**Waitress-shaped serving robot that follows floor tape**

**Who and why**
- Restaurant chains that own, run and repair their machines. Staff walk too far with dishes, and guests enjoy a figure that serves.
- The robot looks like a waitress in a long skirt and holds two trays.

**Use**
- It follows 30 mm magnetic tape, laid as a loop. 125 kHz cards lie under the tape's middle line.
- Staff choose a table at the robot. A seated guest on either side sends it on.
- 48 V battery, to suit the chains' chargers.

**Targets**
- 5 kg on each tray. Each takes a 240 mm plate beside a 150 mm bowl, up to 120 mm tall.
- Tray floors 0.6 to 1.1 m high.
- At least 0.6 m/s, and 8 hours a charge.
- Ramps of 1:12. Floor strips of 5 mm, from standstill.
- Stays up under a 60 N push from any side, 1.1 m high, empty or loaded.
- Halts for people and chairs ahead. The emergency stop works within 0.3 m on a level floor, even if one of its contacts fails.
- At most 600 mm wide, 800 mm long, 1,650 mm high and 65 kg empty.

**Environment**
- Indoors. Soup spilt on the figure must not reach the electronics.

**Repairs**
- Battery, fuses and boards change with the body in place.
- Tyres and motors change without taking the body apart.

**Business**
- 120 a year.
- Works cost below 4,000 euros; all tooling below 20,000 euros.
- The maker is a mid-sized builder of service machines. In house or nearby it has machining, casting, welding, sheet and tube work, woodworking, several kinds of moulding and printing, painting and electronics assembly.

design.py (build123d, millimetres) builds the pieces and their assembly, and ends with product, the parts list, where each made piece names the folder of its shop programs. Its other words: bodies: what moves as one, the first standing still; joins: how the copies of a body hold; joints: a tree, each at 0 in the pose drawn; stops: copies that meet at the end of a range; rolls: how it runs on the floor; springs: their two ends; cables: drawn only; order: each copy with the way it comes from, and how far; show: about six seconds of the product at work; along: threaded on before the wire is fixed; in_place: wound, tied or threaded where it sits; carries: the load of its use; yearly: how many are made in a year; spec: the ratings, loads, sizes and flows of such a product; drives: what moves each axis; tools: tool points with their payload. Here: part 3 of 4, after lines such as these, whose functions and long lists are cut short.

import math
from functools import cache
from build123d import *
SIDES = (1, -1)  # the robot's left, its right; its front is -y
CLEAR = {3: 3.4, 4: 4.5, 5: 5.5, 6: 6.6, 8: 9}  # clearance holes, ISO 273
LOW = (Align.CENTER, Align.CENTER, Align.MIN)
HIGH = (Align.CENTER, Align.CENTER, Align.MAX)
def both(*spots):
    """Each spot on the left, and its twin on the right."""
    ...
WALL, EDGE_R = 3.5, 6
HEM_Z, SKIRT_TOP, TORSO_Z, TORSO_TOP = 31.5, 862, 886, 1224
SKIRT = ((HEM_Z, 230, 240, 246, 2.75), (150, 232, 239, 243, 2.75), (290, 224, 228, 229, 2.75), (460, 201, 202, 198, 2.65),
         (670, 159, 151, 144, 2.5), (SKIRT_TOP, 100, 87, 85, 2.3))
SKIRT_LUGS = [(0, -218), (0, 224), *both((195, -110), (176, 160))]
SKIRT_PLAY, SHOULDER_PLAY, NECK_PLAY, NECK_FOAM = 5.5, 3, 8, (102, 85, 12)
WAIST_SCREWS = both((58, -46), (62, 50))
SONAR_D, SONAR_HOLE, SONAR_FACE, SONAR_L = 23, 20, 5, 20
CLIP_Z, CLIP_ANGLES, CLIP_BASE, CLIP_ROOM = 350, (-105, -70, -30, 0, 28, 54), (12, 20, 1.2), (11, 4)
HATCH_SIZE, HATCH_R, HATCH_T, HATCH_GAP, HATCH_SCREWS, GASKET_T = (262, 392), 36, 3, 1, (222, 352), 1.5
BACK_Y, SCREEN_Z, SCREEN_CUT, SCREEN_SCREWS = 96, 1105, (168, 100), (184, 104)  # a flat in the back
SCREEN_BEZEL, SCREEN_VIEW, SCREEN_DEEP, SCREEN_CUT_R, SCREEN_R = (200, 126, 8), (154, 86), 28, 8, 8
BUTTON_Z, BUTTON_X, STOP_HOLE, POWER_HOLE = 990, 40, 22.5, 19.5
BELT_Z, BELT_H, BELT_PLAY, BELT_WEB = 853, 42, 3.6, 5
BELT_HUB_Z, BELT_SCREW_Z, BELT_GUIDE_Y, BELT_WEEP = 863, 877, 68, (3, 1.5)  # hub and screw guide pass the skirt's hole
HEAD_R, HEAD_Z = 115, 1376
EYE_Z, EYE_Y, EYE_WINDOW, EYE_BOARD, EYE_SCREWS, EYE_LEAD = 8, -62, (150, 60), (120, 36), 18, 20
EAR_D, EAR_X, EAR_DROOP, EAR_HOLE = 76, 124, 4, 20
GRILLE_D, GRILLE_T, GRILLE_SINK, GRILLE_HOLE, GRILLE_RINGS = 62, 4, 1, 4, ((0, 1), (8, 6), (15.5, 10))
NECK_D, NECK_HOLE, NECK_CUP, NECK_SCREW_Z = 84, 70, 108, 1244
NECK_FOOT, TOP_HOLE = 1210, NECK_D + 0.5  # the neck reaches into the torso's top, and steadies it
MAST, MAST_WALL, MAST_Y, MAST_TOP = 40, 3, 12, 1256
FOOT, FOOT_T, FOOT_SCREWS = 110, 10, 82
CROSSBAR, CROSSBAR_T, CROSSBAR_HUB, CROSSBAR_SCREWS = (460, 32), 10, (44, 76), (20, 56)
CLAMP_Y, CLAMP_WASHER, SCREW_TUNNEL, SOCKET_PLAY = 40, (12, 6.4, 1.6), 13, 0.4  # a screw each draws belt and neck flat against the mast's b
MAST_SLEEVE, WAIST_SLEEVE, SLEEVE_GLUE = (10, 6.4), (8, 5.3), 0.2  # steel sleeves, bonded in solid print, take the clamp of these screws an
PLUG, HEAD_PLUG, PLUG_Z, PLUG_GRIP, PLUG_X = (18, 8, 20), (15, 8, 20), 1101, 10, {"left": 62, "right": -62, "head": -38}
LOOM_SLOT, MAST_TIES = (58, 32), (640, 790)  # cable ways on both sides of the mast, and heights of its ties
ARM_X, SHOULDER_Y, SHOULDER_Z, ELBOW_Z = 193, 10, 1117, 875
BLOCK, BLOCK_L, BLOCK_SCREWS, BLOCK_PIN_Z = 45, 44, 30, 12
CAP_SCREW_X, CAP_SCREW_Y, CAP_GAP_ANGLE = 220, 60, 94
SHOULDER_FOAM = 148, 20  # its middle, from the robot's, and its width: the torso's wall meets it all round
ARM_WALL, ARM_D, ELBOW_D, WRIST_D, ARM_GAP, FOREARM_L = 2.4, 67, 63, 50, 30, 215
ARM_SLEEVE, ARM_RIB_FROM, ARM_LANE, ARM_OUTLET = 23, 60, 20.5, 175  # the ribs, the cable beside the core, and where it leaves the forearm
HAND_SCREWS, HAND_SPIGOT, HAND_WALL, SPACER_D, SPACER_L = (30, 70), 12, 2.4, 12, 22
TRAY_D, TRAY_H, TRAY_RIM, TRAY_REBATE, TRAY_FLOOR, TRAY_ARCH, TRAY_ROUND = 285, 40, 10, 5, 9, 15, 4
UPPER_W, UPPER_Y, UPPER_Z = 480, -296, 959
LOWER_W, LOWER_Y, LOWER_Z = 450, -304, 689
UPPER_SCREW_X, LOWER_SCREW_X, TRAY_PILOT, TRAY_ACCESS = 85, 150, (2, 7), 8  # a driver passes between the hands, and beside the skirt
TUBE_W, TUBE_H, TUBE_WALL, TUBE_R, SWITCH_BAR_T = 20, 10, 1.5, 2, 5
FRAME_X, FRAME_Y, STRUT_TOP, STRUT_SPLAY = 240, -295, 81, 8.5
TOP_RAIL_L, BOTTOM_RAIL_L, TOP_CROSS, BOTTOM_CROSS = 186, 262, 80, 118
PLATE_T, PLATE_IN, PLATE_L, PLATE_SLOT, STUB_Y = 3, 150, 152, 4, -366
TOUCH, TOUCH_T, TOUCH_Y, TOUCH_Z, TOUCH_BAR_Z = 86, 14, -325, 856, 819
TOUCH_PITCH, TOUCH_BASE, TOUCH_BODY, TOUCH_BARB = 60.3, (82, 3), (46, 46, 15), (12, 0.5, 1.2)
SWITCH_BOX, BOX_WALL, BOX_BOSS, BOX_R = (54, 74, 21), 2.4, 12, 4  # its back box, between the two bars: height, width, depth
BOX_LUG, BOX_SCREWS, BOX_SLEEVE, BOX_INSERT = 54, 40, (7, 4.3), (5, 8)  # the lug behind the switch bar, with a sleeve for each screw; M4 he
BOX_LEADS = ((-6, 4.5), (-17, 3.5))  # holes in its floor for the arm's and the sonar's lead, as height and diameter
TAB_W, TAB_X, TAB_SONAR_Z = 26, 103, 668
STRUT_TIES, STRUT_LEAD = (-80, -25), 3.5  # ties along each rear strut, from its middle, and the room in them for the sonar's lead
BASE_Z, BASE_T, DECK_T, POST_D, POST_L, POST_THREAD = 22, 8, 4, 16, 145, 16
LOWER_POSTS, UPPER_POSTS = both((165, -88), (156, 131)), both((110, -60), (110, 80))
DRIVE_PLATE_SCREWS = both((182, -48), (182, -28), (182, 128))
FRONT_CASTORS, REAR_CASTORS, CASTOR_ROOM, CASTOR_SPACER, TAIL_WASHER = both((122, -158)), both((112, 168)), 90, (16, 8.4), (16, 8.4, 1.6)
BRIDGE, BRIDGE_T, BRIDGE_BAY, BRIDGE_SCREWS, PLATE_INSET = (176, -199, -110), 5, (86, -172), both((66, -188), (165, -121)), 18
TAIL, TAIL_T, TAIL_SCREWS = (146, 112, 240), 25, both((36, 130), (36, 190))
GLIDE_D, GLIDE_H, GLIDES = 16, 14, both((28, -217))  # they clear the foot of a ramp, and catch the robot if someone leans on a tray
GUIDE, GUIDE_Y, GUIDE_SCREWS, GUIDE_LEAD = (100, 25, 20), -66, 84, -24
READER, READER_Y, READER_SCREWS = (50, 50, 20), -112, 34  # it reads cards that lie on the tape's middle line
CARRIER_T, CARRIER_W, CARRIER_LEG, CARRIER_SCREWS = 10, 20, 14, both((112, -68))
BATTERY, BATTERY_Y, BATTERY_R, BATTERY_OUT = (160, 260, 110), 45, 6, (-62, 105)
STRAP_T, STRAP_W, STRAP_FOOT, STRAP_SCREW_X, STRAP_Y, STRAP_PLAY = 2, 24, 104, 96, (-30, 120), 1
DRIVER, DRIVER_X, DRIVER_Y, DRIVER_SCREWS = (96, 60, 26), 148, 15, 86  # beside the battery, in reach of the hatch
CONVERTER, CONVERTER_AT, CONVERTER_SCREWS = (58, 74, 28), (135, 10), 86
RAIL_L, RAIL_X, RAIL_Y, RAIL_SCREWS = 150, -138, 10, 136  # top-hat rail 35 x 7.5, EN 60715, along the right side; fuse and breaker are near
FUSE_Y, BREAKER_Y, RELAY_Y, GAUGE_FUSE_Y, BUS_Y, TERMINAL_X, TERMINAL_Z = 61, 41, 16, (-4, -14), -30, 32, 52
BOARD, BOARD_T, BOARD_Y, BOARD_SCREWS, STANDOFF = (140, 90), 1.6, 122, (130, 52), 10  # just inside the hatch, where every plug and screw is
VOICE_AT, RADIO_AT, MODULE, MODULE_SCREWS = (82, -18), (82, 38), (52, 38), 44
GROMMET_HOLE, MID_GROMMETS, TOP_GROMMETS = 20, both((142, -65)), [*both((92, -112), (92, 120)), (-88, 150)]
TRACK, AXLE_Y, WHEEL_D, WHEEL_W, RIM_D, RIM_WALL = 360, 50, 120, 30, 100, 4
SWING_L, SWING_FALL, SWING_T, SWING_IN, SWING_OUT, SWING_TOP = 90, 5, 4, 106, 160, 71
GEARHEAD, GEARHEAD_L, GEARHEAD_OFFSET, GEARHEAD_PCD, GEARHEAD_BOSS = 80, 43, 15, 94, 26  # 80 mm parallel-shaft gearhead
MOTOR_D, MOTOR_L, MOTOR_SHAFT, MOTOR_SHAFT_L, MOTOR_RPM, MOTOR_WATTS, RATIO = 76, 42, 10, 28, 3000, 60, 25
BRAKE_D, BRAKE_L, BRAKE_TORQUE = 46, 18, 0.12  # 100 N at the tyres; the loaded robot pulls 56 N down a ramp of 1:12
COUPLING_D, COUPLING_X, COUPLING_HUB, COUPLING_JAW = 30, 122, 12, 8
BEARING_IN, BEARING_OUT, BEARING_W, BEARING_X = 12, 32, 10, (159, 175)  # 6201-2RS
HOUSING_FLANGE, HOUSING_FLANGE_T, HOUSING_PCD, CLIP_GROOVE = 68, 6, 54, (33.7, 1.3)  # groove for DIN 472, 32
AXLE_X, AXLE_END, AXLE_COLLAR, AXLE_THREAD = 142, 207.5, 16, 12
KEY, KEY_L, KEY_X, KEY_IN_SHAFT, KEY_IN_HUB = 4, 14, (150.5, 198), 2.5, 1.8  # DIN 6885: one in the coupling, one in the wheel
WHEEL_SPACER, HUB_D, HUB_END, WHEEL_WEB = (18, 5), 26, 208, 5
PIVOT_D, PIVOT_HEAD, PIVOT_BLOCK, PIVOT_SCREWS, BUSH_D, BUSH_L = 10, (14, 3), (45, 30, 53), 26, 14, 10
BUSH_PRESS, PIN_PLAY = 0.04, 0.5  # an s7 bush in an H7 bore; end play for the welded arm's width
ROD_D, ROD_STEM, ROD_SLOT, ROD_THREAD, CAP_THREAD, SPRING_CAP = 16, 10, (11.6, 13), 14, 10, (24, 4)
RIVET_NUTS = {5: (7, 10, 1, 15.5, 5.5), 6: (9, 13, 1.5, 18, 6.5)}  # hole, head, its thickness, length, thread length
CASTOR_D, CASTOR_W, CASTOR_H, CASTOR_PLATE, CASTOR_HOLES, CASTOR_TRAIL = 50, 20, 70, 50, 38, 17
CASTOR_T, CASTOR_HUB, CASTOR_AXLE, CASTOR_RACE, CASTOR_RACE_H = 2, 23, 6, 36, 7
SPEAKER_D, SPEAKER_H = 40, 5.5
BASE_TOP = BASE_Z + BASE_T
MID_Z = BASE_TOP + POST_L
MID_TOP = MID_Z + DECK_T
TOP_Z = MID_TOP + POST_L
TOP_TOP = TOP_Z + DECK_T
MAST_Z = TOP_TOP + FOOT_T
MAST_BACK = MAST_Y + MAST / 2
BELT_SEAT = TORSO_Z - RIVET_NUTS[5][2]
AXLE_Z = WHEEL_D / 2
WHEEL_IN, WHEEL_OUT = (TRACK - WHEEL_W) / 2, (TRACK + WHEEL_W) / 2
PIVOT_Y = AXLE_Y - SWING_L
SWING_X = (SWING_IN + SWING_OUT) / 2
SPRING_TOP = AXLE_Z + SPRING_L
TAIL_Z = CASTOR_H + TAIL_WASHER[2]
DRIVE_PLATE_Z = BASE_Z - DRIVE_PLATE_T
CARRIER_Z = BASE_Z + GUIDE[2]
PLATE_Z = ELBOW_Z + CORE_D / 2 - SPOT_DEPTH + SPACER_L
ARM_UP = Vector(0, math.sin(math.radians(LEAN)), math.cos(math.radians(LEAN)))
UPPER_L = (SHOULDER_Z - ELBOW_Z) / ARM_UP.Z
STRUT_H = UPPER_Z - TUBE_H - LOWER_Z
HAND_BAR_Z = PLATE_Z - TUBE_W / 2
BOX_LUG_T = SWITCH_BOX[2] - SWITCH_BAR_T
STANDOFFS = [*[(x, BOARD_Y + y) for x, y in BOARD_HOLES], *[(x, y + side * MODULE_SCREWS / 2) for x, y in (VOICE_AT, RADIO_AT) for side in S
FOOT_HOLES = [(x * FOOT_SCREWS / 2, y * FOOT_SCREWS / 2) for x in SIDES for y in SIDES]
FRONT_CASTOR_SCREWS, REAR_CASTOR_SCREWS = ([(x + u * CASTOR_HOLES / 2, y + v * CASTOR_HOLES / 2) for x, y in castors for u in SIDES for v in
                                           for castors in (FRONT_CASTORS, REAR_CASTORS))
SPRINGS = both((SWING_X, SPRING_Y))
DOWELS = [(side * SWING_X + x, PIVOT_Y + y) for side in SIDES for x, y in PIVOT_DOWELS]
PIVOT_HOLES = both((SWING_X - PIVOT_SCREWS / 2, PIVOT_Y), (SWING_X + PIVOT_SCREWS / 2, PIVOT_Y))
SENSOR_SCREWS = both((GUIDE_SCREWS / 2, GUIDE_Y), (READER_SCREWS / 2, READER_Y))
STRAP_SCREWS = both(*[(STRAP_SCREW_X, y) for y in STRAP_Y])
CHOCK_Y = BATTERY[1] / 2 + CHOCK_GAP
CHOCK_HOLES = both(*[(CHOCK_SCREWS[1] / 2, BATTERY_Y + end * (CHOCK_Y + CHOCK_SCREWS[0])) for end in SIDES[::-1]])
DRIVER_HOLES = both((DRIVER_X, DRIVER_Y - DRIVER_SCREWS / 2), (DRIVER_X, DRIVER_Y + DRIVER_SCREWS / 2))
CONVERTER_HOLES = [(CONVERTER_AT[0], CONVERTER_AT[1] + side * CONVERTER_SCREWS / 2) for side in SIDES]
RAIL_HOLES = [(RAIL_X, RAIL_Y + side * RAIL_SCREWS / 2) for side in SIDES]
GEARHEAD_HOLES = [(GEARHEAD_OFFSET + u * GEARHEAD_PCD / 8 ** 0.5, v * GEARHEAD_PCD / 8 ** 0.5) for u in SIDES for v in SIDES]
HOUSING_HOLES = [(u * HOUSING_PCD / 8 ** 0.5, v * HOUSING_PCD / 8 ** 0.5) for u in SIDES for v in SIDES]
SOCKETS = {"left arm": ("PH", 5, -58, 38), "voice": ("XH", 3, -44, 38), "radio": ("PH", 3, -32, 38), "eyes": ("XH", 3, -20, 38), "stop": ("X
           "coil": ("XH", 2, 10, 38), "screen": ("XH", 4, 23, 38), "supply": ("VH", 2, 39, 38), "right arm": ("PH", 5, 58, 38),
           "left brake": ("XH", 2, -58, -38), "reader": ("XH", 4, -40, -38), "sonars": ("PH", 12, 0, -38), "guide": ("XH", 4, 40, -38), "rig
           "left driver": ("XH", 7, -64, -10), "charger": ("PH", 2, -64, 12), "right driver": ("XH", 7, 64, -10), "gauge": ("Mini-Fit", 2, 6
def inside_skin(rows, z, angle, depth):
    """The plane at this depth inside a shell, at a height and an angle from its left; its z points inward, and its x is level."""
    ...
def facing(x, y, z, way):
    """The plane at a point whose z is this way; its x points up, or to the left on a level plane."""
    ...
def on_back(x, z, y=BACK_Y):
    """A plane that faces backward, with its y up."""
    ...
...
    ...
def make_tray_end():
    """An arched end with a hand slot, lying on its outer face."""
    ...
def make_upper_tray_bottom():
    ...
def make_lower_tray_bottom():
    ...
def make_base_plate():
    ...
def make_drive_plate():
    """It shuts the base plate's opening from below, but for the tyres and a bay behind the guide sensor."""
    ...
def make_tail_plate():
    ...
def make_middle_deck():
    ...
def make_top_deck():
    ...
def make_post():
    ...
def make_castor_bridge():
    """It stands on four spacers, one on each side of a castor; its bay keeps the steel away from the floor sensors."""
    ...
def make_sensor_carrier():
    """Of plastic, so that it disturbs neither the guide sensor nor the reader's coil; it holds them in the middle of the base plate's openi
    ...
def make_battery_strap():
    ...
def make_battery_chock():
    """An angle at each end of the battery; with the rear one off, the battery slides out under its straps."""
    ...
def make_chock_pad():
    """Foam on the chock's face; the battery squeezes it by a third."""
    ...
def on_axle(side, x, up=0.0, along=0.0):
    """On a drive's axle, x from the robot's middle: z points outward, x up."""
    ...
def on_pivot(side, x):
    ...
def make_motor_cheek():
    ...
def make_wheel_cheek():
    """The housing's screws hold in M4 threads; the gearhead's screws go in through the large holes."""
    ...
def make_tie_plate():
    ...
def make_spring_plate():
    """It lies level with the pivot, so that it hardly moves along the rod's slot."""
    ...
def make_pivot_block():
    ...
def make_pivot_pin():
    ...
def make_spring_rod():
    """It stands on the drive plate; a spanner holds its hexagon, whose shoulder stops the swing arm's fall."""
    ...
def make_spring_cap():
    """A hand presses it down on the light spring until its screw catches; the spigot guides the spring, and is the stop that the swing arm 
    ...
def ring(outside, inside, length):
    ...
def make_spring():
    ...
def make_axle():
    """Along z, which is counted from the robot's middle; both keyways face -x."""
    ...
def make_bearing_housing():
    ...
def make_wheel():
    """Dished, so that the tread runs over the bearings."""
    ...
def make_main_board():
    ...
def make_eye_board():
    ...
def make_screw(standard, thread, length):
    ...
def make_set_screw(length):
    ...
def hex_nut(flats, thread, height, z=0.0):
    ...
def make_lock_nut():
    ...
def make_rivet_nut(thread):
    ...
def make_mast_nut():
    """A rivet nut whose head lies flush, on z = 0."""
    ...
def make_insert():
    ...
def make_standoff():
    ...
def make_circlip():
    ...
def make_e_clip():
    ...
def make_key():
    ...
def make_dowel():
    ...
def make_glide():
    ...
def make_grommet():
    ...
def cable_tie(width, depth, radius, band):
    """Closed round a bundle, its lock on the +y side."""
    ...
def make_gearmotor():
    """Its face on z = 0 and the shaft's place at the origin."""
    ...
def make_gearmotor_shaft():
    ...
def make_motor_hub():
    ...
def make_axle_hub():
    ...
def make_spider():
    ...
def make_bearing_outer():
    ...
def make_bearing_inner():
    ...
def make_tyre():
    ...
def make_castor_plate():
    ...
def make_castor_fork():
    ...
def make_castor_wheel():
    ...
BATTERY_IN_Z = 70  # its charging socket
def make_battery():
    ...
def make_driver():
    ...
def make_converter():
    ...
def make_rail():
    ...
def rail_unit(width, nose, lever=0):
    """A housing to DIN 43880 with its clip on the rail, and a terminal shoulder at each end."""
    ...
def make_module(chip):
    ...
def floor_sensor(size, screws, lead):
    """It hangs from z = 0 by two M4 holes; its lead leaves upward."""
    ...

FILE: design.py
def make_sonar():
    """A closed transducer in a sleeve with two spring clips."""
    with BuildPart() as sonar:
        Cylinder(SONAR_D / 2, SONAR_FACE, align=LOW)
        fillet(sonar.edges().group_by(Axis.Z)[-1], 2)
        with Locations((0, 0, SONAR_FACE)):
            Cylinder(7.75, 0.6, align=HIGH, mode=Mode.SUBTRACT)
            Cylinder(7.25, 0.6, align=HIGH)
        Cylinder(SONAR_HOLE / 2 - 0.05, SONAR_L, align=HIGH)
        with Locations((0, 0, -WALL - 0.3)):
            Cone(SONAR_HOLE / 2 - 0.05, SONAR_HOLE / 2 + 0.55, 4, align=HIGH)  # the barbs
        with BuildSketch(Plane.XY.offset(-WALL)):  # all but two tongues is cut away round them
            Circle(SONAR_D / 2)
            Circle(SONAR_HOLE / 2 - 2.2, mode=Mode.SUBTRACT)
            with BuildSketch(mode=Mode.SUBTRACT):
                Rectangle(SONAR_D, 5)
                Circle(SONAR_HOLE / 2 - 1.1, mode=Mode.SUBTRACT)
        extrude(amount=WALL + 2 - SONAR_L, mode=Mode.SUBTRACT)
        with BuildSketch(Plane.XY.offset(-WALL)):
            Circle(SONAR_D / 2)
            Circle(SONAR_HOLE / 2 - 2.2, mode=Mode.SUBTRACT)
        extrude(amount=-0.3, mode=Mode.SUBTRACT)
    return sonar.part


def make_touch_switch():
    """Its mounting plate lies on z = 0, with the terminals' body behind it and the sensor before it."""
    side, thick = TOUCH_BASE
    with BuildPart() as switch:
        Box(side, side, thick, align=LOW)
        Box(*TOUCH_BODY[:2], TOUCH_T - thick, align=LOW)
        Box(*TOUCH_BODY, align=HIGH)
        with GridLocations(0, TOUCH_PITCH, 1, 2):
            Hole(CLEAR[4] / 2)
        with GridLocations(0, side, 1, 2):  # notches for the cover's barbs
            Box(TOUCH_BARB[0] + 1, 4 * TOUCH_BARB[1], TOUCH_BARB[2], align=LOW, mode=Mode.SUBTRACT)
    return switch.part


def make_touch_cover():
    (side, thick), (length, reach, high) = TOUCH_BASE, TOUCH_BARB
    with BuildPart() as cover:
        with BuildSketch():
            RectangleRounded(TOUCH, TOUCH, 3)
        extrude(amount=TOUCH_T)
        chamfer(cover.edges().group_by(Axis.Z)[-1], 1)
        Box(side + 0.1, side + 0.1, TOUCH_T - thick, align=LOW, mode=Mode.SUBTRACT)
        with BuildSketch(Plane.YZ):  # two barbs with a lead-in
            Polygon((side / 2 + reach, 0), (side / 2 + reach, high), (side / 2 - reach, high), align=None)
            mirror(about=Plane.YZ)
        extrude(amount=length / 2, both=True)
        with BuildSketch(Plane.XY.offset(TOUCH_T)):  # the lit ring round the touch field, and the lamp in its middle
            Circle(18)
            Circle(15, mode=Mode.SUBTRACT)
            Circle(3)
        extrude(amount=-0.6, mode=Mode.SUBTRACT)
    return cover.part


def make_screen():
    width, height, thick = SCREEN_BEZEL
    with BuildPart() as screen:
        with BuildSketch(Plane.XY.offset(RIVET_NUTS[5][2])):
            RectangleRounded(width, height, SCREEN_R)
        extrude(amount=thick - 1)
        fillet(screen.edges().group_by(Axis.Z)[-1], 2)
        with BuildSketch(Plane.XY.offset(thick)):
            Rectangle(*SCREEN_VIEW)
        extrude(amount=-1.5, mode=Mode.SUBTRACT)
        with BuildSketch(Plane.XY.offset(RIVET_NUTS[5][2])):
            RectangleRounded(SCREEN_CUT[0] - 2, SCREEN_CUT[1] - 2, SCREEN_CUT_R)
        extrude(amount=-SCREEN_DEEP - 1)
        with GridLocations(*SCREEN_SCREWS, 2, 2):
            Cylinder(CLEAR[5] / 2, 3 * thick, mode=Mode.SUBTRACT)
    return screen.part


def make_stop_body():
    with BuildPart() as body:
        Cylinder(14.75, 11, align=LOW)
        fillet(body.edges().group_by(Axis.Z)[-1], 1.2)
        Cylinder(11, 13, align=HIGH)
        with Locations((0, 0, 11)):
            Cylinder(9.15, 12, mode=Mode.SUBTRACT)  # the head's stem slides here
    return body.part


def make_stop_head():
    with BuildPart() as head:
        with Locations((0, 0, 39)):
            Cylinder(20, 19, align=HIGH)
        fillet(head.edges().group_by(Axis.Z)[-1], 9.5)
        fillet(head.edges().group_by(Axis.Z)[0], 1.5)
        with Locations((0, 0, 10.2)):
            Cylinder(9, 26, align=LOW)
    return head.part


def make_stop_nut():
    with BuildPart() as nut:
        with Locations((0, 0, -5)):
            Cylinder(14.5, 6)
            Cylinder(11, 6, mode=Mode.SUBTRACT)
            with PolarLocations(14.5, 12):
                Cylinder(1.45, 6, mode=Mode.SUBTRACT)
    return nut.part


def make_stop_contacts():
    with BuildPart() as contacts:
        with Locations((0, 0, -13)):
            Box(29.5, 29.5, 6, align=HIGH)
            with GridLocations(10, 0, 2, 1):
                Box(9.7, 38, 34, align=HIGH)
    return contacts.part


def make_power_body():
    with BuildPart() as body:
        Cylinder(11, 2, align=LOW)
        chamfer(body.edges().sort_by(Axis.Z)[-1], 0.8)
        Cylinder(9.5, 16, align=HIGH)
        Cylinder(8.5, 30, align=HIGH)
        with GridLocations(9.5, 0, 2, 1):
            Box(0.5, 2.8, 37, align=HIGH)
        with Locations((0, 0, -3.1)):
            Cylinder(7.35, 9, align=LOW, mode=Mode.SUBTRACT)
    return body.part


def make_power_button():
    with BuildPart() as button:
        with Locations((0, 0, -0.5)):
            Cylinder(7.25, 2.8, align=LOW)
        fillet(button.edges().sort_by(Axis.Z)[-1], 0.25)
    return button.part


def make_charge_socket():
    """Its flange lies on the skirt's inside at z = 0."""
    with BuildPart() as socket:
        Cylinder(8, 11.5, align=LOW)
        Cylinder(9.5, 2.5, align=HIGH)
        Cylinder(8, 7.5, align=HIGH)
        with Locations((0, 0, 1)):
            Cylinder(6.6, 11, align=LOW, mode=Mode.SUBTRACT)
        with Locations((0, 0, -12)):
            with PolarLocations(3.8, 3, 30):
                Cylinder(1, 21.5, align=LOW)
    return socket.part


def lead_socket(size):
    """Its mouth is upward, with a keyway in one wall."""
    width, thick, length = size
    with BuildPart() as housing:
        Box(*size, align=LOW)
        with BuildSketch(Plane.XY.offset(length)):
            Rectangle(width - 2, thick - 3)
            Rectangle(2, thick / 2 - 0.7, align=(Align.CENTER, Align.MIN))
        extrude(amount=-PLUG_GRIP, mode=Mode.SUBTRACT)
    return housing.part


def lead_plug(size):
    width, thick, _ = size
    with BuildPart() as plug:
        Box(width, thick - 1, PLUG_GRIP, align=LOW)
        with BuildSketch():
            Rectangle(width - 2.1, thick - 3.1)
            Rectangle(1.9, thick / 2 - 0.75, align=(Align.CENTER, Align.MIN))
        extrude(amount=1 - PLUG_GRIP)
    return plug.part

def make_loom_clip():
    """Its self-adhesive base lies on z = 0; three leads lie side by side under its tongue."""
    length, width, thick = CLIP_BASE
    with BuildPart() as clip:
        Box(*CLIP_BASE, align=LOW)
        with Locations((0, 0, thick)):
            Box(length / 2, CLIP_ROOM[0] + 2 * thick, CLIP_ROOM[1] + thick, align=LOW)
            Box(length, *CLIP_ROOM, align=LOW, mode=Mode.SUBTRACT)
        with Locations((0, 0, thick)):  # the slit that the leads are pushed through
            Box(length, width / 2, CLIP_ROOM[1] / 2, align=(Align.CENTER, Align.MIN, Align.MIN), mode=Mode.SUBTRACT)
    return clip.part


def make_speaker():
    with BuildPart() as speaker:
        Cylinder(SPEAKER_D / 2, 3.5, align=HIGH)
        Cylinder(8.5, SPEAKER_H, align=HIGH)
        Cone(6, SPEAKER_D / 2 - 2.6, 2.4, align=HIGH, mode=Mode.SUBTRACT)
    return speaker.part


# ---------------------------------------------------------------- assembly
def down(spots, z):
    """Places of screws that are driven downward, their heads on z."""
    return [Pos(x, y, z) for x, y in spots]


def up(spots, z):
    return [Pos(x, y, z) * Rot(180, 0, 0) for x, y in spots]


def fore_and_aft(x, y, z):
    """The place of a unit whose length runs along the robot."""
    return Pos(x, y, z) * Rot(0, 0, 90)


def cheek_places(x):
    return [Plane((side * x - SWING_T / 2, AXLE_Y, AXLE_Z), (0, 1, 0), (1, 0, 0)) for side in SIDES]


def lengthwise(x, z, upright):
    """A frame tube that runs fore and aft, on edge or lying flat."""
    return Plane((x, FRAME_Y, z), (-1, 0, 0) if upright else (0, 0, 1), (0, -1, 0)).location * Rot(0, 0, 180 * upright)


def strut_place(side, end):
    z = LOWER_Z + STRUT_H / 2
    return Pos(side * (FRAME_X - TUBE_H / 2), FRAME_Y + end * strut_offset(z), z) * Rot(0, 0, 90 + 90 * end) * Rot(-STRUT_SPLAY, 0, 0)


def tray_rims(y, z, width):
    """Places of a tray's front and back rim, then of its ends."""
    return [Plane((u * width / 2, y + v * TRAY_D / 2, z), (v, -u, 0), (-u, -v, 0)).location for u, v in ((0, -1), (0, 1), (1, 0), (-1, 0))]


HEAD_AT = Pos(0, 0, HEAD_Z)
CASTORS = [place * Rot(0, 0, -90) for place in down(FRONT_CASTORS, CASTOR_H) + down(REAR_CASTORS, TAIL_Z)]
TAB_SEATS = [Plane((side * TAB_X, FRAME_Y - BOTTOM_CROSS - TUBE_W / 2, TAB_SONAR_Z), (1, 0, 0), (0, -1, 0)) for side in SIDES]
SONARS = SONAR_SEATS + [seat.offset(PLATE_T) for seat in TAB_SEATS]
CROSS_RAILS = [(x, FRAME_Y + end * cross, z) for x, cross, z in ((UPPER_SCREW_X, TOP_CROSS, UPPER_Z), (LOWER_SCREW_X, BOTTOM_CROSS, LOWER_Z)) for end in SIDES[::-1]]
TOUCH_SEATS = [facing(side * FRAME_X, TOUCH_Y, TOUCH_Z, (side, 0, 0)) for side in SIDES]
TOUCH_HOLES = [seat.location * Pos(0, side * TOUCH_PITCH / 2) for seat in TOUCH_SEATS for side in SIDES]
BOX_HOLES = [seat.location * Pos(TOUCH_BAR_Z - TOUCH_Z, side * BOX_SCREWS / 2, -SWITCH_BAR_T) * Rot(180, 0, 0) for seat in TOUCH_SEATS for side in SIDES]
HAND_SPOTS = [(spot.X, spot.Y) for side in SIDES for spot in hand_screws(side)]
CHOCKS = [Pos(0, BATTERY_Y + end * CHOCK_Y, MID_TOP) * Rot(0, 0, 90 * end) for end in SIDES[::-1]]
PLUG_Y = MAST_BACK + CROSSBAR_T + PLUG[1] / 2
ARM_PLUGS, HEAD_PLUG_AT = [(PLUG_X[name], PLUG_Y) for name in ("left", "right")], Pos(PLUG_X["head"], PLUG_Y, PLUG_Z) * Rot(0, 0, 180)
BOARD_Z = TOP_TOP + STANDOFF
BOARD_AT = Pos(0, BOARD_Y, BOARD_Z) * Rot(0, 0, 180)

if __name__ == "__main__":
    def copies(places, piece):
        return [(place.location if isinstance(place, Plane) else place) * piece for place in places]

    def on_axles(*stations):
        return [on_axle(side, x) for side in SIDES for x in stations]

    upper_rims, lower_rims = tray_rims(UPPER_Y, UPPER_Z, UPPER_W), tray_rims(LOWER_Y, LOWER_Z, LOWER_W)
    assembly = Compound(children=[
        Pos(0, 0, BASE_Z) * make_base_plate(),  # Base plate-1
        Pos(0, 0, MID_Z) * make_middle_deck(),  # Middle deck-1
        Pos(0, 0, TOP_Z) * make_top_deck(),  # Top deck-1
        *copies(down(LOWER_POSTS, BASE_TOP) + down(UPPER_POSTS, MID_TOP), make_post()),  # Post
        *copies(up(LOWER_POSTS, BASE_Z) + up(UPPER_POSTS, MID_Z) + down(LOWER_POSTS, MID_TOP) + down(UPPER_POSTS, TOP_TOP), make_screw("ISO7380", 8, 16)),  # Post screw
        *copies(down(MID_GROMMETS, MID_TOP) + down(TOP_GROMMETS, TOP_TOP), make_grommet()),  # Grommet
        Location() * make_hem_strip(),  # Hem strip-1
        Pos(0, 0, CASTOR_H) * make_castor_bridge(),  # Castor bridge-1
        *copies(down(BRIDGE_SCREWS, BASE_TOP), ring(*CASTOR_SPACER, CASTOR_H - BASE_TOP)),  # Bridge spacer
        *copies(CASTORS, make_castor_plate()),  # Castor plate
        *copies(CASTORS, make_castor_fork()),  # Castor fork
        *copies(CASTORS, make_castor_wheel()),  # Castor wheel
        *copies(up(FRONT_CASTOR_SCREWS, CASTOR_H - CASTOR_T) + up(REAR_CASTOR_SCREWS, TAIL_Z - CASTOR_T), make_screw("ISO7380", 5, 10)),  # Castor screw
        *copies(down(BRIDGE_SCREWS, CASTOR_H + BRIDGE_T), make_screw("ISO4762", 8, 55)),  # Bridge screw
        Pos(0, 0, TAIL_Z) * make_tail_plate(),  # Tail plate-1
        *copies(down(TAIL_SCREWS, BASE_TOP), ring(*CASTOR_SPACER, CASTOR_H - BASE_TOP)),  # Tail spacer
        *copies(down(TAIL_SCREWS, CASTOR_H), ring(*TAIL_WASHER)),  # Tail washer
        *copies(down(TAIL_SCREWS, TAIL_Z + TAIL_T), make_screw("ISO4762", 8, 80)),  # Tail screw
        *copies(down(GLIDES, BASE_Z), make_glide()),  # Glide
        Pos(0, 0, BASE_TOP) * make_sensor_carrier(),  # Sensor carrier-1
        Pos(0, GUIDE_Y, CARRIER_Z) * floor_sensor(GUIDE, GUIDE_SCREWS, GUIDE_LEAD),  # Guide sensor-1
        Pos(0, READER_Y, CARRIER_Z) * floor_sensor(READER, READER_SCREWS, 0),  # Card reader-1
        *copies(down(SENSOR_SCREWS, CARRIER_Z + CARRIER_T), make_screw("ISO7045", 4, 16)),  # Sensor screw
        *copies(down(CARRIER_SCREWS, CARRIER_Z + CARRIER_T), make_screw("ISO7045", 4, 30)),  # Carrier screw

        Pos(0, 0, DRIVE_PLATE_Z) * make_drive_plate(),  # Drive plate-1
        *copies(up(DRIVE_PLATE_SCREWS, DRIVE_PLATE_Z), make_screw("ISO7380", 6, 12)),  # Drive plate screw
        *copies(cheek_places(SWING_IN + SWING_T / 2), make_motor_cheek()),  # Motor cheek
        *copies(cheek_places(SWING_OUT - SWING_T / 2), make_wheel_cheek()),  # Wheel cheek
        *copies(down(both((SWING_X, AXLE_Y)), AXLE_Z + SWING_TOP - SWING_T), make_tie_plate()),  # Tie plate
        *copies(down(SPRINGS, AXLE_Z - SWING_T), make_spring_plate()),  # Spring plate
        *copies(on_axles(SWING_IN), make_gearmotor()),  # Gearmotor
        *copies(on_axles(SWING_IN), make_gearmotor_shaft()),  # Gearmotor shaft
        *copies([on_axle(side, SWING_IN + SWING_T, *spot) for side in SIDES for spot in GEARHEAD_HOLES], make_screw("ISO4762", 5, 12)),  # Gearhead screw
        *copies(on_axles(COUPLING_X), make_motor_hub()),  # Motor hub
        *copies(on_axles(COUPLING_X + COUPLING_HUB), make_spider()),  # Spider
        *copies([place * Rot(180, 0, 0) for place in on_axles(AXLE_X + COUPLING_HUB)], make_axle_hub()),  # Axle hub
        *copies([place * Rot(0, -90, 0) * Pos(0, 0, tip + 6) for side in SIDES for place, tip in (
            (on_axle(side, COUPLING_X + COUPLING_HUB / 2), MOTOR_SHAFT / 2), (on_axle(side, AXLE_X + COUPLING_HUB / 2), BEARING_IN / 2))], make_set_screw(6)),  # Set screw
        *copies([place * Rot(0, 0, 180) for place in on_axles(0)], make_axle()),  # Axle
        *copies(on_axles(*BEARING_X), make_bearing_inner()),  # Bearing inner ring
        *copies(on_axles(*BEARING_X), make_bearing_outer()),  # Bearing outer ring
        *copies(on_axles(0), make_bearing_housing()),  # Bearing housing
        *copies(on_axles(BEARING_X[0] - 1.25), make_circlip()),  # Circlip
        *copies([on_axle(side, SWING_OUT + HOUSING_FLANGE_T, *spot) for side in SIDES for spot in HOUSING_HOLES], make_screw("ISO4762", 4, 10)),  # Housing screw
        *copies([place * Rot(0, 90, 0) * Pos(0, 0, BEARING_IN / 2 - KEY_IN_SHAFT) for place in on_axles(*KEY_X)], make_key()),  # Key
        *copies(on_axles(BEARING_X[1] + BEARING_W), ring(WHEEL_SPACER[0], BEARING_IN + 0.1, WHEEL_SPACER[1])),  # Wheel spacer
        *copies(on_axles(0), make_wheel()),  # Wheel
        *copies(on_axles(WHEEL_IN), make_tyre()),  # Tyre
        *copies(on_axles(HUB_END), ring(16, 4.3, 1.2)),  # Wheel washer
        *copies(on_axles(HUB_END + 1.2), make_screw("ISO7380", 4, 12)),  # Wheel screw
        *copies(down(both((SWING_X, PIVOT_Y)), BASE_Z), make_pivot_block()),  # Pivot block
        *copies(down(DOWELS, DRIVE_PLATE_Z), make_dowel()),  # Dowel
        *copies([on_pivot(side, SWING_X + x) for side in SIDES for x in (-PIVOT_BLOCK[0] / 2, PIVOT_BLOCK[0] / 2 - BUSH_L)], ring(BUSH_D + BUSH_PRESS, PIVOT_D, BUSH_L)),  # Bush
        *copies([on_pivot(side, SWING_OUT) for side in SIDES], make_pivot_pin()),  # Pivot pin
        *copies([on_pivot(side, SWING_IN - PIN_PLAY - 1.025) for side in SIDES], make_e_clip()),  # E-clip
        *copies(up(PIVOT_HOLES, DRIVE_PLATE_Z), make_screw("ISO7380", 6, 16)),  # Pivot screw
        *copies(down(SPRINGS, AXLE_Z), make_spring()),  # Spring
        *copies(down(SPRINGS, BASE_Z), make_spring_rod()),  # Spring rod
        *copies(down(SPRINGS, SPRING_TOP), make_spring_cap()),  # Spring cap
        *copies(down(SPRINGS, SPRING_TOP + SPRING_CAP[1]), make_screw("ISO4762", 6, 55)),  # Spring screw
        *copies(up(SPRINGS, DRIVE_PLATE_Z), make_screw("ISO7380", 6, 16)),  # Rod screw

        Pos(0, BATTERY_Y, MID_TOP) * make_battery(),  # Battery-1
        *copies(down([(0, y) for y in STRAP_Y], MID_TOP), make_battery_strap()),  # Battery strap
        *copies(CHOCKS, make_battery_chock()),  # Battery chock
        *copies(CHOCKS, make_chock_pad()),  # Chock pad
        *copies([fore_and_aft(side * DRIVER_X, DRIVER_Y, MID_TOP) for side in SIDES], make_driver()),  # Motor driver
        Pos(*CONVERTER_AT, TOP_TOP) * make_converter(),  # Converter-1
        fore_and_aft(RAIL_X, RAIL_Y, TOP_TOP) * make_rail(),  # Rail-1
        fore_and_aft(RAIL_X, BUS_Y, TOP_TOP) * rail_unit(18, TERMINAL_Z + 2),  # Minus terminal-1
        fore_and_aft(RAIL_X, FUSE_Y, TOP_TOP) * rail_unit(18, 66, 3),  # Fuse holder-1
        fore_and_aft(RAIL_X, BREAKER_Y, TOP_TOP) * rail_unit(18, 70, 9),  # Breaker-1
        fore_and_aft(RAIL_X, RELAY_Y, TOP_TOP) * rail_unit(27, 72),  # Relay-1
        *copies([fore_and_aft(RAIL_X, y, TOP_TOP) for y in GAUGE_FUSE_Y], rail_unit(8, 58, 3)),  # Gauge fuse
        *copies(down(STRAP_SCREWS, MID_TOP + STRAP_T) + down(DRIVER_HOLES, MID_TOP + 3) + down(CONVERTER_HOLES, TOP_TOP + 3) + down(RAIL_HOLES, TOP_TOP + 1)
                + down(CHOCK_HOLES, MID_TOP + STRAP_T), make_screw("ISO7380", 4, 8)),  # Deck screw
        *copies(down(STANDOFFS, TOP_TOP), make_standoff()),  # Standoff
        BOARD_AT * make_main_board(),  # Main board-1
        fore_and_aft(*VOICE_AT, BOARD_Z) * make_module((16, 16, 3)),  # Voice module-1
        fore_and_aft(*RADIO_AT, BOARD_Z) * make_module((28, 12, 4)),  # Radio module-1
        *copies(down(STANDOFFS, BOARD_Z + BOARD_T), make_screw("ISO7045", 3, 6)),  # Board screw

        Pos(0, MAST_Y, TOP_TOP) * make_mast_foot(),  # Mast foot-1
        Pos(0, MAST_Y, MAST_Z) * make_mast(),  # Mast-1
        *copies([on_back(x, z, MAST_BACK) for x, z in MAST_HOLES], make_mast_nut()),  # Mast nut
        *copies([Pos(x, MAST_Y + y, MAST_Z) for x, y in FOOT_HOLES], make_screw("ISO4762", 8, 25)),  # Foot screw
        *copies(up([(x, MAST_Y + y) for x, y in FOOT_HOLES], TOP_Z), make_lock_nut()),  # Foot nut
        *copies([Pos(0, MAST_Y, z) for z in MAST_TIES], cable_tie(MAST + 14, MAST, 6, 4.8)),  # Cable tie
        Location() * make_skirt(),  # Skirt-1
        *copies(up(SKIRT_LUGS, HEM_Z), make_rivet_nut(6)),  # Skirt nut
        *copies(up(SKIRT_LUGS, BASE_Z), make_screw("ISO7380", 6, 30)),  # Skirt screw
        *copies(SONARS, make_sonar()),  # Sonar
        *copies(CLIP_SEATS, make_loom_clip()),  # Loom clip
        CHARGE_SEAT.offset(-WALL).location * make_charge_socket(),  # Charge socket-1
        CHARGE_SEAT.location * hex_nut(18, 16.08, 2),  # Charge socket nut-1
        Location() * make_hatch_gasket(),  # Hatch gasket-1
        Location() * make_hatch(),  # Hatch-1
        *copies(HATCH_SEATS + SCREEN_SEATS + up(WAIST_SCREWS, TORSO_Z), make_rivet_nut(5)),  # Rivet nut
        *copies([seat.offset(HATCH_GAP + HATCH_T) for seat in HATCH_SEATS] + up(WAIST_SCREWS, BELT_SEAT - BELT_WEB), make_screw("ISO7380", 5, 20)),  # Shell screw

        Location() * make_belt(),  # Belt-1
        Pos(0, 0, BELT_SEAT) * make_waist_gasket(),  # Waist gasket-1
        *copies(up(WAIST_SCREWS, BELT_SEAT), ring(*WAIST_SLEEVE, BELT_WEB)),  # Waist sleeve
        *copies([on_back(0, z, MAST_BACK) for z in (BELT_SCREW_Z, NECK_SCREW_Z)], ring(*MAST_SLEEVE, CLAMP_Y - MAST_BACK)),  # Mast sleeve
        Location() * make_torso(),  # Torso-1
        Location() * make_chest_surround(),  # Chest surround-1
        *copies([on_back(0, z, CLAMP_Y) for z in (BELT_SCREW_Z, NECK_SCREW_Z)], ring(*CLAMP_WASHER)),  # Mast washer
        *copies([on_back(0, z, CLAMP_Y + CLAMP_WASHER[2]) for z in (BELT_SCREW_Z, NECK_SCREW_Z)], make_screw("ISO7380", 6, 30)),  # Mast screw
        on_back(0, SCREEN_Z).location * make_screen_gasket(),  # Screen gasket-1
        on_back(0, SCREEN_Z).location * make_screen(),  # Screen-1
        *copies([seat.offset(SCREEN_BEZEL[2]) for seat in SCREEN_SEATS], make_screw("ISO7380", 5, 25)),  # Screen screw
        STOP_SEAT.location * make_stop_body(),  # Stop button body-1
        STOP_SEAT.location * make_stop_head(),  # Stop button head-1
        STOP_SEAT.offset(2 - WALL).location * make_stop_nut(),  # Stop button nut-1
        STOP_SEAT.location * make_stop_contacts(),  # Stop button contacts-1
        POWER_SEAT.location * make_power_body(),  # Power button body-1
        POWER_SEAT.location * make_power_button(),  # Power button-1
        POWER_SEAT.offset(2 - WALL).location * hex_nut(22, 19.08, 3, -5),  # Power button nut-1
        Pos(0, 0, TORSO_TOP) * ring(*NECK_FOAM),  # Neck foam-1
        COLLAR_IN_PRINT.inverse() * make_collar(),  # Collar-1
        Location() * make_scarf(),  # Scarf-1
        Location() * make_neck(),  # Neck-1
        HEAD_AT * make_head(),  # Head-1
        HEAD_AT * make_visor(),  # Visor-1
        EYE_SEAT.location * make_eye_board(),  # Eye board-1
        *copies([EYE_SEAT.location * Pos(side * EYE_SCREWS / 2, 0, BOARD_T) for side in SIDES], make_screw("TAPPING", 2.9, 9.5)),  # Eye screw
        *copies([HEAD_AT * seat.location for seat in EAR_SEATS], make_ear()),  # Ear
        *copies([HEAD_AT * seat.offset(EAR_X - GRILLE_SINK).location for seat in EAR_SEATS], make_speaker()),  # Loudspeaker
        *copies([HEAD_AT * seat.offset(EAR_X - GRILLE_SINK).location for seat in EAR_SEATS], make_ear_grille()),  # Ear grille

        on_back(0, SHOULDER_Z, MAST_BACK).location * make_crossbar(),  # Crossbar-1
        *copies([on_back(x, SHOULDER_Z + z, MAST_BACK + CROSSBAR_T) for x, z in CROSSBAR_HOLES], make_screw("ISO4762", 6, 30)),  # Crossbar screw
        *copies(down(ARM_PLUGS, PLUG_Z), lead_socket(PLUG)),  # Lead socket
        *copies(down(ARM_PLUGS, PLUG_Z + PLUG[2]), lead_plug(PLUG)),  # Lead plug
        HEAD_PLUG_AT * lead_socket(HEAD_PLUG),  # Head socket-1
        HEAD_PLUG_AT * Pos(0, 0, HEAD_PLUG[2]) * lead_plug(HEAD_PLUG),  # Head plug-1
        *copies([Pos(shoulder(side)) for side in SIDES], make_shoulder_block()),  # Shoulder block
        *copies([on_back(x, SHOULDER_Z, MAST_BACK + CROSSBAR_T) for x, _ in BLOCK_HOLES], make_screw("ISO7380", 6, 30)),  # Block screw
        Pos(shoulder(1)) * make_left_arm_core(),  # Left arm core-1
        Pos(shoulder(-1)) * make_right_arm_core(),  # Right arm core-1
        *copies([facing(*shoulder(side) + ARM_UP * BLOCK_PIN_Z, (side, 0, 0)).offset(BLOCK / 2) for side in SIDES], make_screw("ISO4762", 6, 35)),  # Core screw
        *copies([limb_plane(side, ARM_UP) for side in SIDES], make_upper_arm()),  # Upper arm
        *copies([limb_plane(side, forward(side)) for side in SIDES], make_forearm()),  # Forearm
        wrist_plane(1).location * make_left_hand(),  # Left hand-1
        wrist_plane(-1).location * make_right_hand(),  # Right hand-1
        Pos(0, MAST_Y, SHOULDER_Z) * make_left_shoulder_cap(),  # Left shoulder cap-1
        Pos(0, MAST_Y, SHOULDER_Z) * make_right_shoulder_cap(),  # Right shoulder cap-1
        *copies([Pos(side * SHOULDER_FOAM[0], MAST_Y, SHOULDER_Z) for side in SIDES], make_shoulder_foam()),  # Shoulder foam
        *copies([on_back(x, SHOULDER_Z, CAP_SCREW_Y) for x, _ in CAP_HOLES], make_screw("ISO7380", 4, 25)),  # Cap screw

        *copies([strut_place(side, end) for side in SIDES for end in SIDES[::-1]], make_strut()),  # Strut
        *copies([lengthwise(side * (FRAME_X - TUBE_W / 2), UPPER_Z - TUBE_H / 2, False) for side in SIDES], make_top_rail()),  # Top rail
        *copies([lengthwise(side * (FRAME_X - TUBE_W / 2), LOWER_Z - TUBE_H / 2, False) for side in SIDES], make_bottom_rail()),  # Bottom rail
        *copies([facing(0, y, z - TUBE_H / 2, (1, 0, 0)) for _, y, z in CROSS_RAILS[:2]], make_upper_cross_rail()),  # Upper cross rail
        *copies([facing(0, y, z - TUBE_H / 2, (1, 0, 0)) for _, y, z in CROSS_RAILS[2:]], make_cross_rail()),  # Cross rail
        *copies([lengthwise(side * (FRAME_X - TUBE_H / 2), HAND_BAR_Z, True) for side in SIDES], make_hand_bar()),  # Hand bar
        *copies([lengthwise(side * (FRAME_X - SWITCH_BAR_T / 2), TOUCH_BAR_Z, True) for side in SIDES], make_switch_bar()),  # Switch bar
        *copies([facing(side * (FRAME_X - TUBE_H + PLATE_IN) / 2, STUB_Y, PLATE_Z - TUBE_H / 2, (1, 0, 0)) for side in SIDES], make_hand_stub()),  # Hand stub
        *copies([Pos(0, 0, PLATE_Z), Pos(0, 0, PLATE_Z + PLATE_T) * Rot(0, 180, 0)], make_hand_plate()),  # Hand plate
        *copies(TAB_SEATS, make_sensor_tab()),  # Sensor tab
        *copies(down(HAND_SPOTS, PLATE_Z - SPACER_L), ring(SPACER_D, 6.4, SPACER_L)),  # Spacer
        *copies(down(HAND_SPOTS, PLATE_Z + PLATE_T), make_screw("ISO7380", 6, 45)),  # Hand screw
        *copies(TOUCH_SEATS, make_switch_box()),  # Switch box
        *copies(TOUCH_HOLES, make_insert()),  # Box insert
        *copies(BOX_HOLES, ring(*BOX_SLEEVE, BOX_LUG_T)),  # Box sleeve
        *copies([place * Pos(0, 0, BOX_LUG_T) for place in BOX_HOLES], make_screw("ISO7045", 4, 20)),  # Box screw
        *copies(TOUCH_SEATS, make_touch_switch()),  # Touch switch
        *copies([place * Pos(0, 0, TOUCH_BASE[1]) for place in TOUCH_HOLES], make_screw("ISO7045", 4, 10)),  # Switch screw
        *copies(TOUCH_SEATS, make_touch_cover()),  # Touch switch cover

        *copies([strut_place(side, 1) * Pos(side * STRUT_LEAD / 2, 0, z) for side in SIDES for z in STRUT_TIES], cable_tie(TUBE_H + STRUT_LEAD, TUBE_W, TUBE_R, 2.5)),  # Strut tie
        Pos(0, UPPER_Y, UPPER_Z) * make_upper_tray_bottom(),  # Upper tray bottom-1
        Pos(0, LOWER_Y, LOWER_Z) * make_lower_tray_bottom(),  # Lower tray bottom-1
        *copies(upper_rims[:2], make_upper_tray_side()),  # Upper tray side
        *copies(lower_rims[:2], make_lower_tray_side()),  # Lower tray side
        *copies(upper_rims[2:] + lower_rims[2:], make_tray_end()),  # Tray end
        *copies([place for x, y, z in CROSS_RAILS for place in up(both((x, y)), z - TUBE_WALL)], make_screw("TAPPING", 2.9, 8)),  # Tray screw
    ])


# ---------------------------------------------------------------- leads
LEAD_BEND, LOOM_X, LOOM_Y = 3.5, 23, (0, 6, 12, 18, 24)  # bend radius in diameters; the lanes beside the mast
DECK_LEAD_Z, MAST_LEAD_Z, DRIVER_TOP = 307, 520, MID_TOP + DRIVER[2] + 8
LOOM_TOP, PLUG_LEAD_Z, LOOP_Y = 1035, 1150, -105  # motor and brake leads lie in a loop, so that the drive plate can be lowered to their plugs
PAST_POST, BEHIND_MAST, BEFORE_MAST = (140, 98), 56, -24  # where leads turn round the upper rear posts, and the lanes that cross the top deck
RED, BLACK, GREY = "red plastic", "black rubber", "grey plastic"


def lead(d, finish, *corners, starts_on="frame"):
    """A cable through its corners, each of them rounded."""
    points = [Vector(corner) for corner in corners]
    ways = [(b - a).normalized() for a, b in zip(points, points[1:])]
    marks = [(points[0], ways[0])]
    for corner, come, go in zip(points[1:], ways, ways[1:]):
        back = LEAD_BEND * d * math.tan(math.radians(come.get_angle(go) / 2))
        marks += [(corner - come * back, come), (corner + go * back, go)]
    marks.append((points[-1], ways[-1]))
    return {"d": d, "finish": finish, "through": [["frame" if k else starts_on, list(spot), list(way)] for k, (spot, way) in enumerate(marks)]}


def rise(x, y, z, height):
    """Straight up from a terminal."""
    return (x, y, z), (x, y, height)


def socket(name, height, dx=0.0, dy=0.0):
    x, y, z = (BOARD_AT * Pos(*SOCKETS[name][2:], BOARD_T)).position
    return rise(x + dx, y + dy, z, height)


def terminal(y, end, height, dx=0.0):
    """Up from a rail unit's inner (1) or outer (-1) end."""
    return rise(RAIL_X + end * TERMINAL_X + dx, y, TOP_TOP + TERMINAL_Z, height)


def converter_terminal(x, end, height):
    return rise(CONVERTER_AT[0] + x, CONVERTER_AT[1] + end * (CONVERTER[1] / 2 - 7), TOP_TOP + CONVERTER[2], height)


def driver_terminal(side, y, strip, height):
    """Down to a driver's outer (1) or inner (-1) strip."""
    return rise(side * (DRIVER_X + strip * (DRIVER[1] / 2 - 6)), DRIVER_Y + y, DRIVER_TOP, height)[::-1]


def module_socket(at, end, height):
    return rise(at[0] + end * (MODULE[1] / 2 - 4), at[1], BOARD_Z + BOARD_T + 7, height)


def grommet(spot, side, dx, dy, start, end):
    """Through a grommet, beside its middle."""
    return [(side * (spot[0] + dx), spot[1] + dy, z) for z in (start, end)]


def up_mast(side, lane, start, end):
    return (side * (LOOM_X + 24 + 4 * lane), LOOM_Y[lane], start), (side * LOOM_X, LOOM_Y[lane], MAST_LEAD_Z), (side * LOOM_X, LOOM_Y[lane], end)


def to_button(x, y, z, deep):
    return (x, y, z - 30), (x, y, z), (x, BACK_Y - deep, z)


def to_socket(name, dx=0.0):
    """From the mast's side up into a socket on the crossbar."""
    return rise(PLUG_X[name] + dx, PLUG_Y, PLUG_Z - 25, PLUG_Z)


def from_plug(name, dx=0.0):
    return rise(PLUG_X[name] + dx, PLUG_Y, PLUG_Z + PLUG[2] + PLUG_GRIP, PLUG_LEAD_Z)


def to_head(lane, dx, dy, end):
    """From the head's plug up beside the mast, and through the neck."""
    return *from_plug("head", dx), *rise(-LOOM_X, LOOM_Y[lane] + dy, NECK_FOOT - 20, end)


def side_leads(side, name):
    """What each side has: driver supply and control, motor, brake, floor sensor, arm and tray sonar."""
    front, rear, middle = TOP_GROMMETS[0], TOP_GROMMETS[2], MID_GROMMETS[0]
    gland = (side * (SWING_IN - GEARHEAD_L - MOTOR_L / 2), AXLE_Y, AXLE_Z + GEARHEAD_OFFSET + MOTOR_D / 2 + 6)
    brake = (side * (SWING_IN - GEARHEAD_L - MOTOR_L - BRAKE_L / 2), AXLE_Y, AXLE_Z + GEARHEAD_OFFSET + BRAKE_D / 2)
    sensor, start = (("guide", rise(GUIDE_LEAD, GUIDE_Y, CARRIER_Z + 6, 125)) if side < 0 else
                     ("reader", (*rise(0, READER_Y, CARRIER_Z + 6, 70), *rise(0, GUIDE_Y, 70, 125))))
    upper, fore = limb_plane(side, ARM_UP), limb_plane(side, forward(side))
    top, bend = upper.from_local_coords((-ARM_LANE, 0, UPPER_L - ARM_GAP + 7)), -ARM_LANE / math.tan(math.radians(ELBOW_ANGLE / 2))
    outlet = [fore.from_local_coords(spot) for spot in ((-ARM_LANE, 0, 85), (-14, 0, 130), (-14, 0, ARM_OUTLET), (-52, 0, ARM_OUTLET))]
    strut = [(side * (FRAME_X - TUBE_H - STRUT_LEAD / 2), FRAME_Y + strut_offset(z), z) for z in (TOUCH_BAR_Z - 15, LOWER_Z + TRAY_H)]
    sonar, rail_end = SONARS[3 + (side < 0)], FRAME_Y + BOTTOM_RAIL_L / 2 + 8
    box_in, box_out = ([TOUCH_SEATS[side < 0].from_local_coords((height, 0, -deep)) for deep in (TOUCH_BODY[2], SWITCH_BOX[2] + 16)] for height, _ in BOX_LEADS)

    def past_post(z):
        return side * PAST_POST[0], PAST_POST[1], z

    return [
        lead(3, RED, *terminal(RELAY_Y + 3 + 4 * side, -1, 424 + 6 * side), *grommet(front, side, -3, 3, 424 + 6 * side, DECK_LEAD_Z - 4),
             *driver_terminal(side, -14, 1, DECK_LEAD_Z - 4)),
        lead(3, BLACK, *terminal(BUS_Y + 4 * side, -1, 400 + 5 * side), *grommet(front, side, 3, -3, 400 + 5 * side, DECK_LEAD_Z + 4),
             *driver_terminal(side, -24, 1, DECK_LEAD_Z + 4)),
        lead(4, GREY, *socket(f"{name} driver", 362), *grommet(rear, side, 3, 3, 362, 265), past_post(265), *driver_terminal(side, 16, 1, 265)),
        lead(6, BLACK, *rise(*gland, 148), (gland[0], LOOP_Y, 148), *grommet(middle, side, -3, 0, 148, 250), *driver_terminal(side, -10, -1, 250), starts_on=f"{name} swing"),
        lead(3, BLACK, *rise(*brake, 158), (brake[0], LOOP_Y - 15, 158), (side * 110, middle[1] + 18, 158), *grommet(middle, side, 3, 4, 158, 280), past_post(280), *grommet(rear, side, -3, -1, 280, 372),
             *socket(f"{name} brake", 372)[::-1], starts_on=f"{name} swing"),
        lead(4, GREY, *start, *grommet(middle, side, 3.5, -2.5, 125, 295), past_post(295), *grommet(rear, side, 3, -4, 295, 382), *socket(sensor, 382)[::-1]),
        lead(4, BLACK, *socket(f"{name} arm", 404), *up_mast(side, 0, 404, LOOM_TOP), *to_socket(name)),
        lead(4, BLACK, *from_plug(name), (side * 85, MAST_Y, PLUG_LEAD_Z), (side * 120, MAST_Y, top.Z), top, upper.from_local_coords((-ARM_LANE, 0, bend)), *outlet,
             box_in[1] + (0, 30, -20), *box_in[::-1]),
        lead(3, BLACK, *box_out, *strut, (strut[1][0], rail_end, LOWER_Z + 8), (strut[1][0], rail_end, TAB_SONAR_Z), (side * TAB_X, FRAME_Y - 60, TAB_SONAR_Z),
             sonar.offset(-SONAR_L).origin),
    ]


def sonar_lead(seat, first, lane):
    """From a skirt sonar through the clips, from the first on, to its four ways of the plug."""
    clips = [clip.from_local_coords((end * CLIP_BASE[0], 3.5 * lane, CLIP_BASE[2] + CLIP_ROOM[1] / 2)) for clip in CLIP_SEATS[first:] for end in SIDES]
    ahead = inside_skin(SKIRT, CLIP_Z + 3.5 * lane, CLIP_ANGLES[first] - 12, 4 * WALL).origin
    return lead(3, BLACK, seat.offset(-SONAR_L).origin, seat.offset(-SONAR_L - 25).origin, ahead, *clips, (85, 190, 390 + 8 * lane),
                *socket("sonars", 390 + 8 * lane, -8 * lane)[::-1])


def ear_points(k, dy):
    """From inside the head to a loudspeaker's back."""
    return [EAR_SEATS[k].offset(reach).origin + (0, dy, HEAD_Z) for reach in (70, EAR_X - GRILLE_SINK - SPEAKER_H)]


def leads():
    battery, battery_top = (BATTERY_OUT[0], BATTERY_Y + BATTERY_OUT[1]), MID_TOP + BATTERY[2] + 8
    charge, eye = CHARGE_SEAT.offset(-WALL - 12).origin, EYE_SEAT.from_local_coords((-EYE_LEAD, 0, 0))
    return [
        *[lead(3, colour, *grommet(battery, 1, 0, dy, battery_top, DECK_LEAD_Z + 1), *grommet(TOP_GROMMETS[-1], 1, dx, dy, DECK_LEAD_Z + 1, height), *terminal(y, 1, height)[::-1])
          for colour, dx, dy, y, height in ((RED, -2, -2.5, FUSE_Y, 396), (BLACK, 2, 2.5, BUS_Y + 6, 446))],
        lead(3, RED, *terminal(FUSE_Y + 2, -1, 396), *terminal(BREAKER_Y - 2, -1, 396)[::-1]),
        lead(3, RED, *terminal(BREAKER_Y - 3, 1, 396, -5), *terminal(RELAY_Y, 1, 396, -5)[::-1]),
        lead(3, RED, *terminal(BREAKER_Y + 3, 1, 460, 4), (45, BEHIND_MAST, 460), *up_mast(1, 4, 460, 925), *to_button(BUTTON_X + 4.75, LOOM_Y[4], BUTTON_Z, 37)),
        lead(3, RED, *converter_terminal(-10, -1, 425), *up_mast(1, 3, 425, 930), *to_button(BUTTON_X - 4.75, LOOM_Y[3], BUTTON_Z, 37)),
        lead(3, BLACK, *terminal(BUS_Y - 1, 1, 400), (0, 2 * BEFORE_MAST, 400), *converter_terminal(10, -1, 400)[::-1]),
        lead(4, BLACK, *converter_terminal(0, 1, 388), (0, BEHIND_MAST, 388), *socket("supply", 388)[::-1]),
        lead(4, BLACK, charge, charge - (0, 17, 0), (0, charge.Y - 17, MID_TOP + BATTERY_IN_Z), (0, BATTERY_Y + BATTERY[1] / 2 + 5, MID_TOP + BATTERY_IN_Z)),
        lead(3, GREY, *[spot + (4, 0, 0) for spot in (charge, charge - (0, 17, 0))], (110, 196, 165), (110, 180, 320), (110, 110, 398), *socket("charger", 398)[::-1]),
        lead(3, RED, *converter_terminal(-18, -1, 440), (0, BEFORE_MAST, 440), *terminal(GAUGE_FUSE_Y[1], -1, 440, -4)[::-1]),
        lead(3, RED, *terminal(RELAY_Y + 4, -1, 396, -6), *terminal(GAUGE_FUSE_Y[0], -1, 396, -6)[::-1]),
        *[lead(2, RED, *terminal(y, 1, height, 4), *socket("gauge", height, dx)[::-1]) for y, height, dx in zip(GAUGE_FUSE_Y, (390, 396), (-2.75, 2.75))],
        *[lead(2, RED, *socket("stop", height + dx, dx + 1.25 * end), *[(x, y + dx / 2, z) for x, y, z in up_mast(-1, lane, height + dx, 922 + 8 * end)],
               *to_button(2 * dx - BUTTON_X, LOOM_Y[lane], BUTTON_Z + 12 * end, 47)) for dx in (-2.5, 2.5) for end, lane, height in ((1, 3, 440), (-1, 4, 450))],
        lead(4, GREY, *socket("coil", 412), *terminal(RELAY_Y + 8, 1, 412, 4)[::-1]),
        lead(4, GREY, *socket("screen", 420), *up_mast(1, 2, 420, SCREEN_Z - 30), (LOOM_X, BACK_Y - SCREEN_DEEP, SCREEN_Z - 30)),
        *[wire for colour, dx in ((RED, -1.25), (BLACK, 1.25)) for wire in (
            lead(2, colour, *socket("eyes", 428 + dx, dx), *[(x, y + dx, z) for x, y, z in up_mast(-1, 2, 428 + dx, LOOM_TOP)], *to_socket("head", 4 + dx)),
            lead(2, colour, *to_head(2, 4 + dx, dx, HEAD_Z - 70), (eye.X + dx, LOOM_Y[2] + dx, eye.Z), eye + (dx, 0, 0)))],
        lead(3, BLACK, *terminal(BUS_Y - 6, 1, 394), *rise(-FOOT_SCREWS / 2 - 10, MAST_Y - FOOT_SCREWS / 2, MAST_Z, 394)[::-1]),
        lead(3, GREY, *socket("voice", 376), *module_socket(VOICE_AT, 1, 376)[::-1]),
        lead(3, GREY, *socket("radio", 365), *module_socket(RADIO_AT, -1, 365)[::-1]),
        lead(3, BLACK, *module_socket(VOICE_AT, -1, 415), (-55, BEFORE_MAST, 415), *up_mast(-1, 1, 415, LOOM_TOP), *to_socket("head", -4)),
        lead(3, BLACK, *to_head(1, -4, 0, HEAD_Z - 20), *ear_points(1, 2)),
        lead(3, BLACK, *ear_points(1, -2)[::-1], *ear_points(0, -2)),
        *[sonar_lead(seat, first, lane) for seat, first, lane in zip(SONAR_SEATS, (0, 1, 2), (1, 0, -1))],
        *side_leads(1, "left"), *side_leads(-1, "right"),
    ]


# ---------------------------------------------------------------- product
WHITE, PINK, CHASSIS = "white paint", "#b92f68 paint", "dark grey paint"
STEEL, STAINLESS, ALUMINIUM = "mild steel S235", "stainless steel 304", "aluminium 6061-T6"
ABOVE, BELOW, FRONT, BACK, LEFT, RIGHT = (0, 0, 1), (0, 0, -1), (0, -1, 0), (0, 1, 0), (1, 0, 0), (-1, 0, 0)
HANDS = ((1, 1, "left"), (2, -1, "right"))  # copy number, side, name
CASTOR_UNITS = list(zip((1, 2, 3, 4), ("left castor", "right castor", "left rear castor", "right rear castor"), [place.position for place in CASTORS]))


def made(material, finish, *names):
    return {name: {"folder": name.lower().replace(" ", "_"), "material": material, "finish": finish} for name in names}


def bought(name, grams, finish, material, *threads, **more):
    return {"bought": name, "grams": grams, "finish": finish, "material": material, **({"threads": list(threads)} if threads else {}), **more}


def thread(d, pitch, start, end, male=False):
    return {"male": male, "d": d, "pitch": pitch, "from": list(start), "to": list(end)}


def named(name, *numbers):
    return [f"{name}-{k}" for k in numbers]


def batch(name, count, turn=1):
    """The turn-th lot of so many copies."""
    return named(name, *range(count * (turn - 1) + 1, count * turn + 1))


def put(copies, way=None, travel=0):
    copies = [copies] if isinstance(copies, str) else copies
    return {"put": copies, "from": list(way), "travel": travel} if way else {"put": copies}


def each(copies, seats, travel, sign=1):
    """One step for each copy, along the normal of its own seat."""
    return [put(copy, seat.z_dir * sign, travel) for copy, seat in zip(copies, seats)]


def by_screen_opening(copy, seat):
    return {"put": [copy], "path": [[0, -45, 0], [-seat.origin.X, 0, SCREEN_Z - BUTTON_Z], [0, 120, 0]]}


def group(name, *steps):
    return {"group": name, "steps": list(steps)}
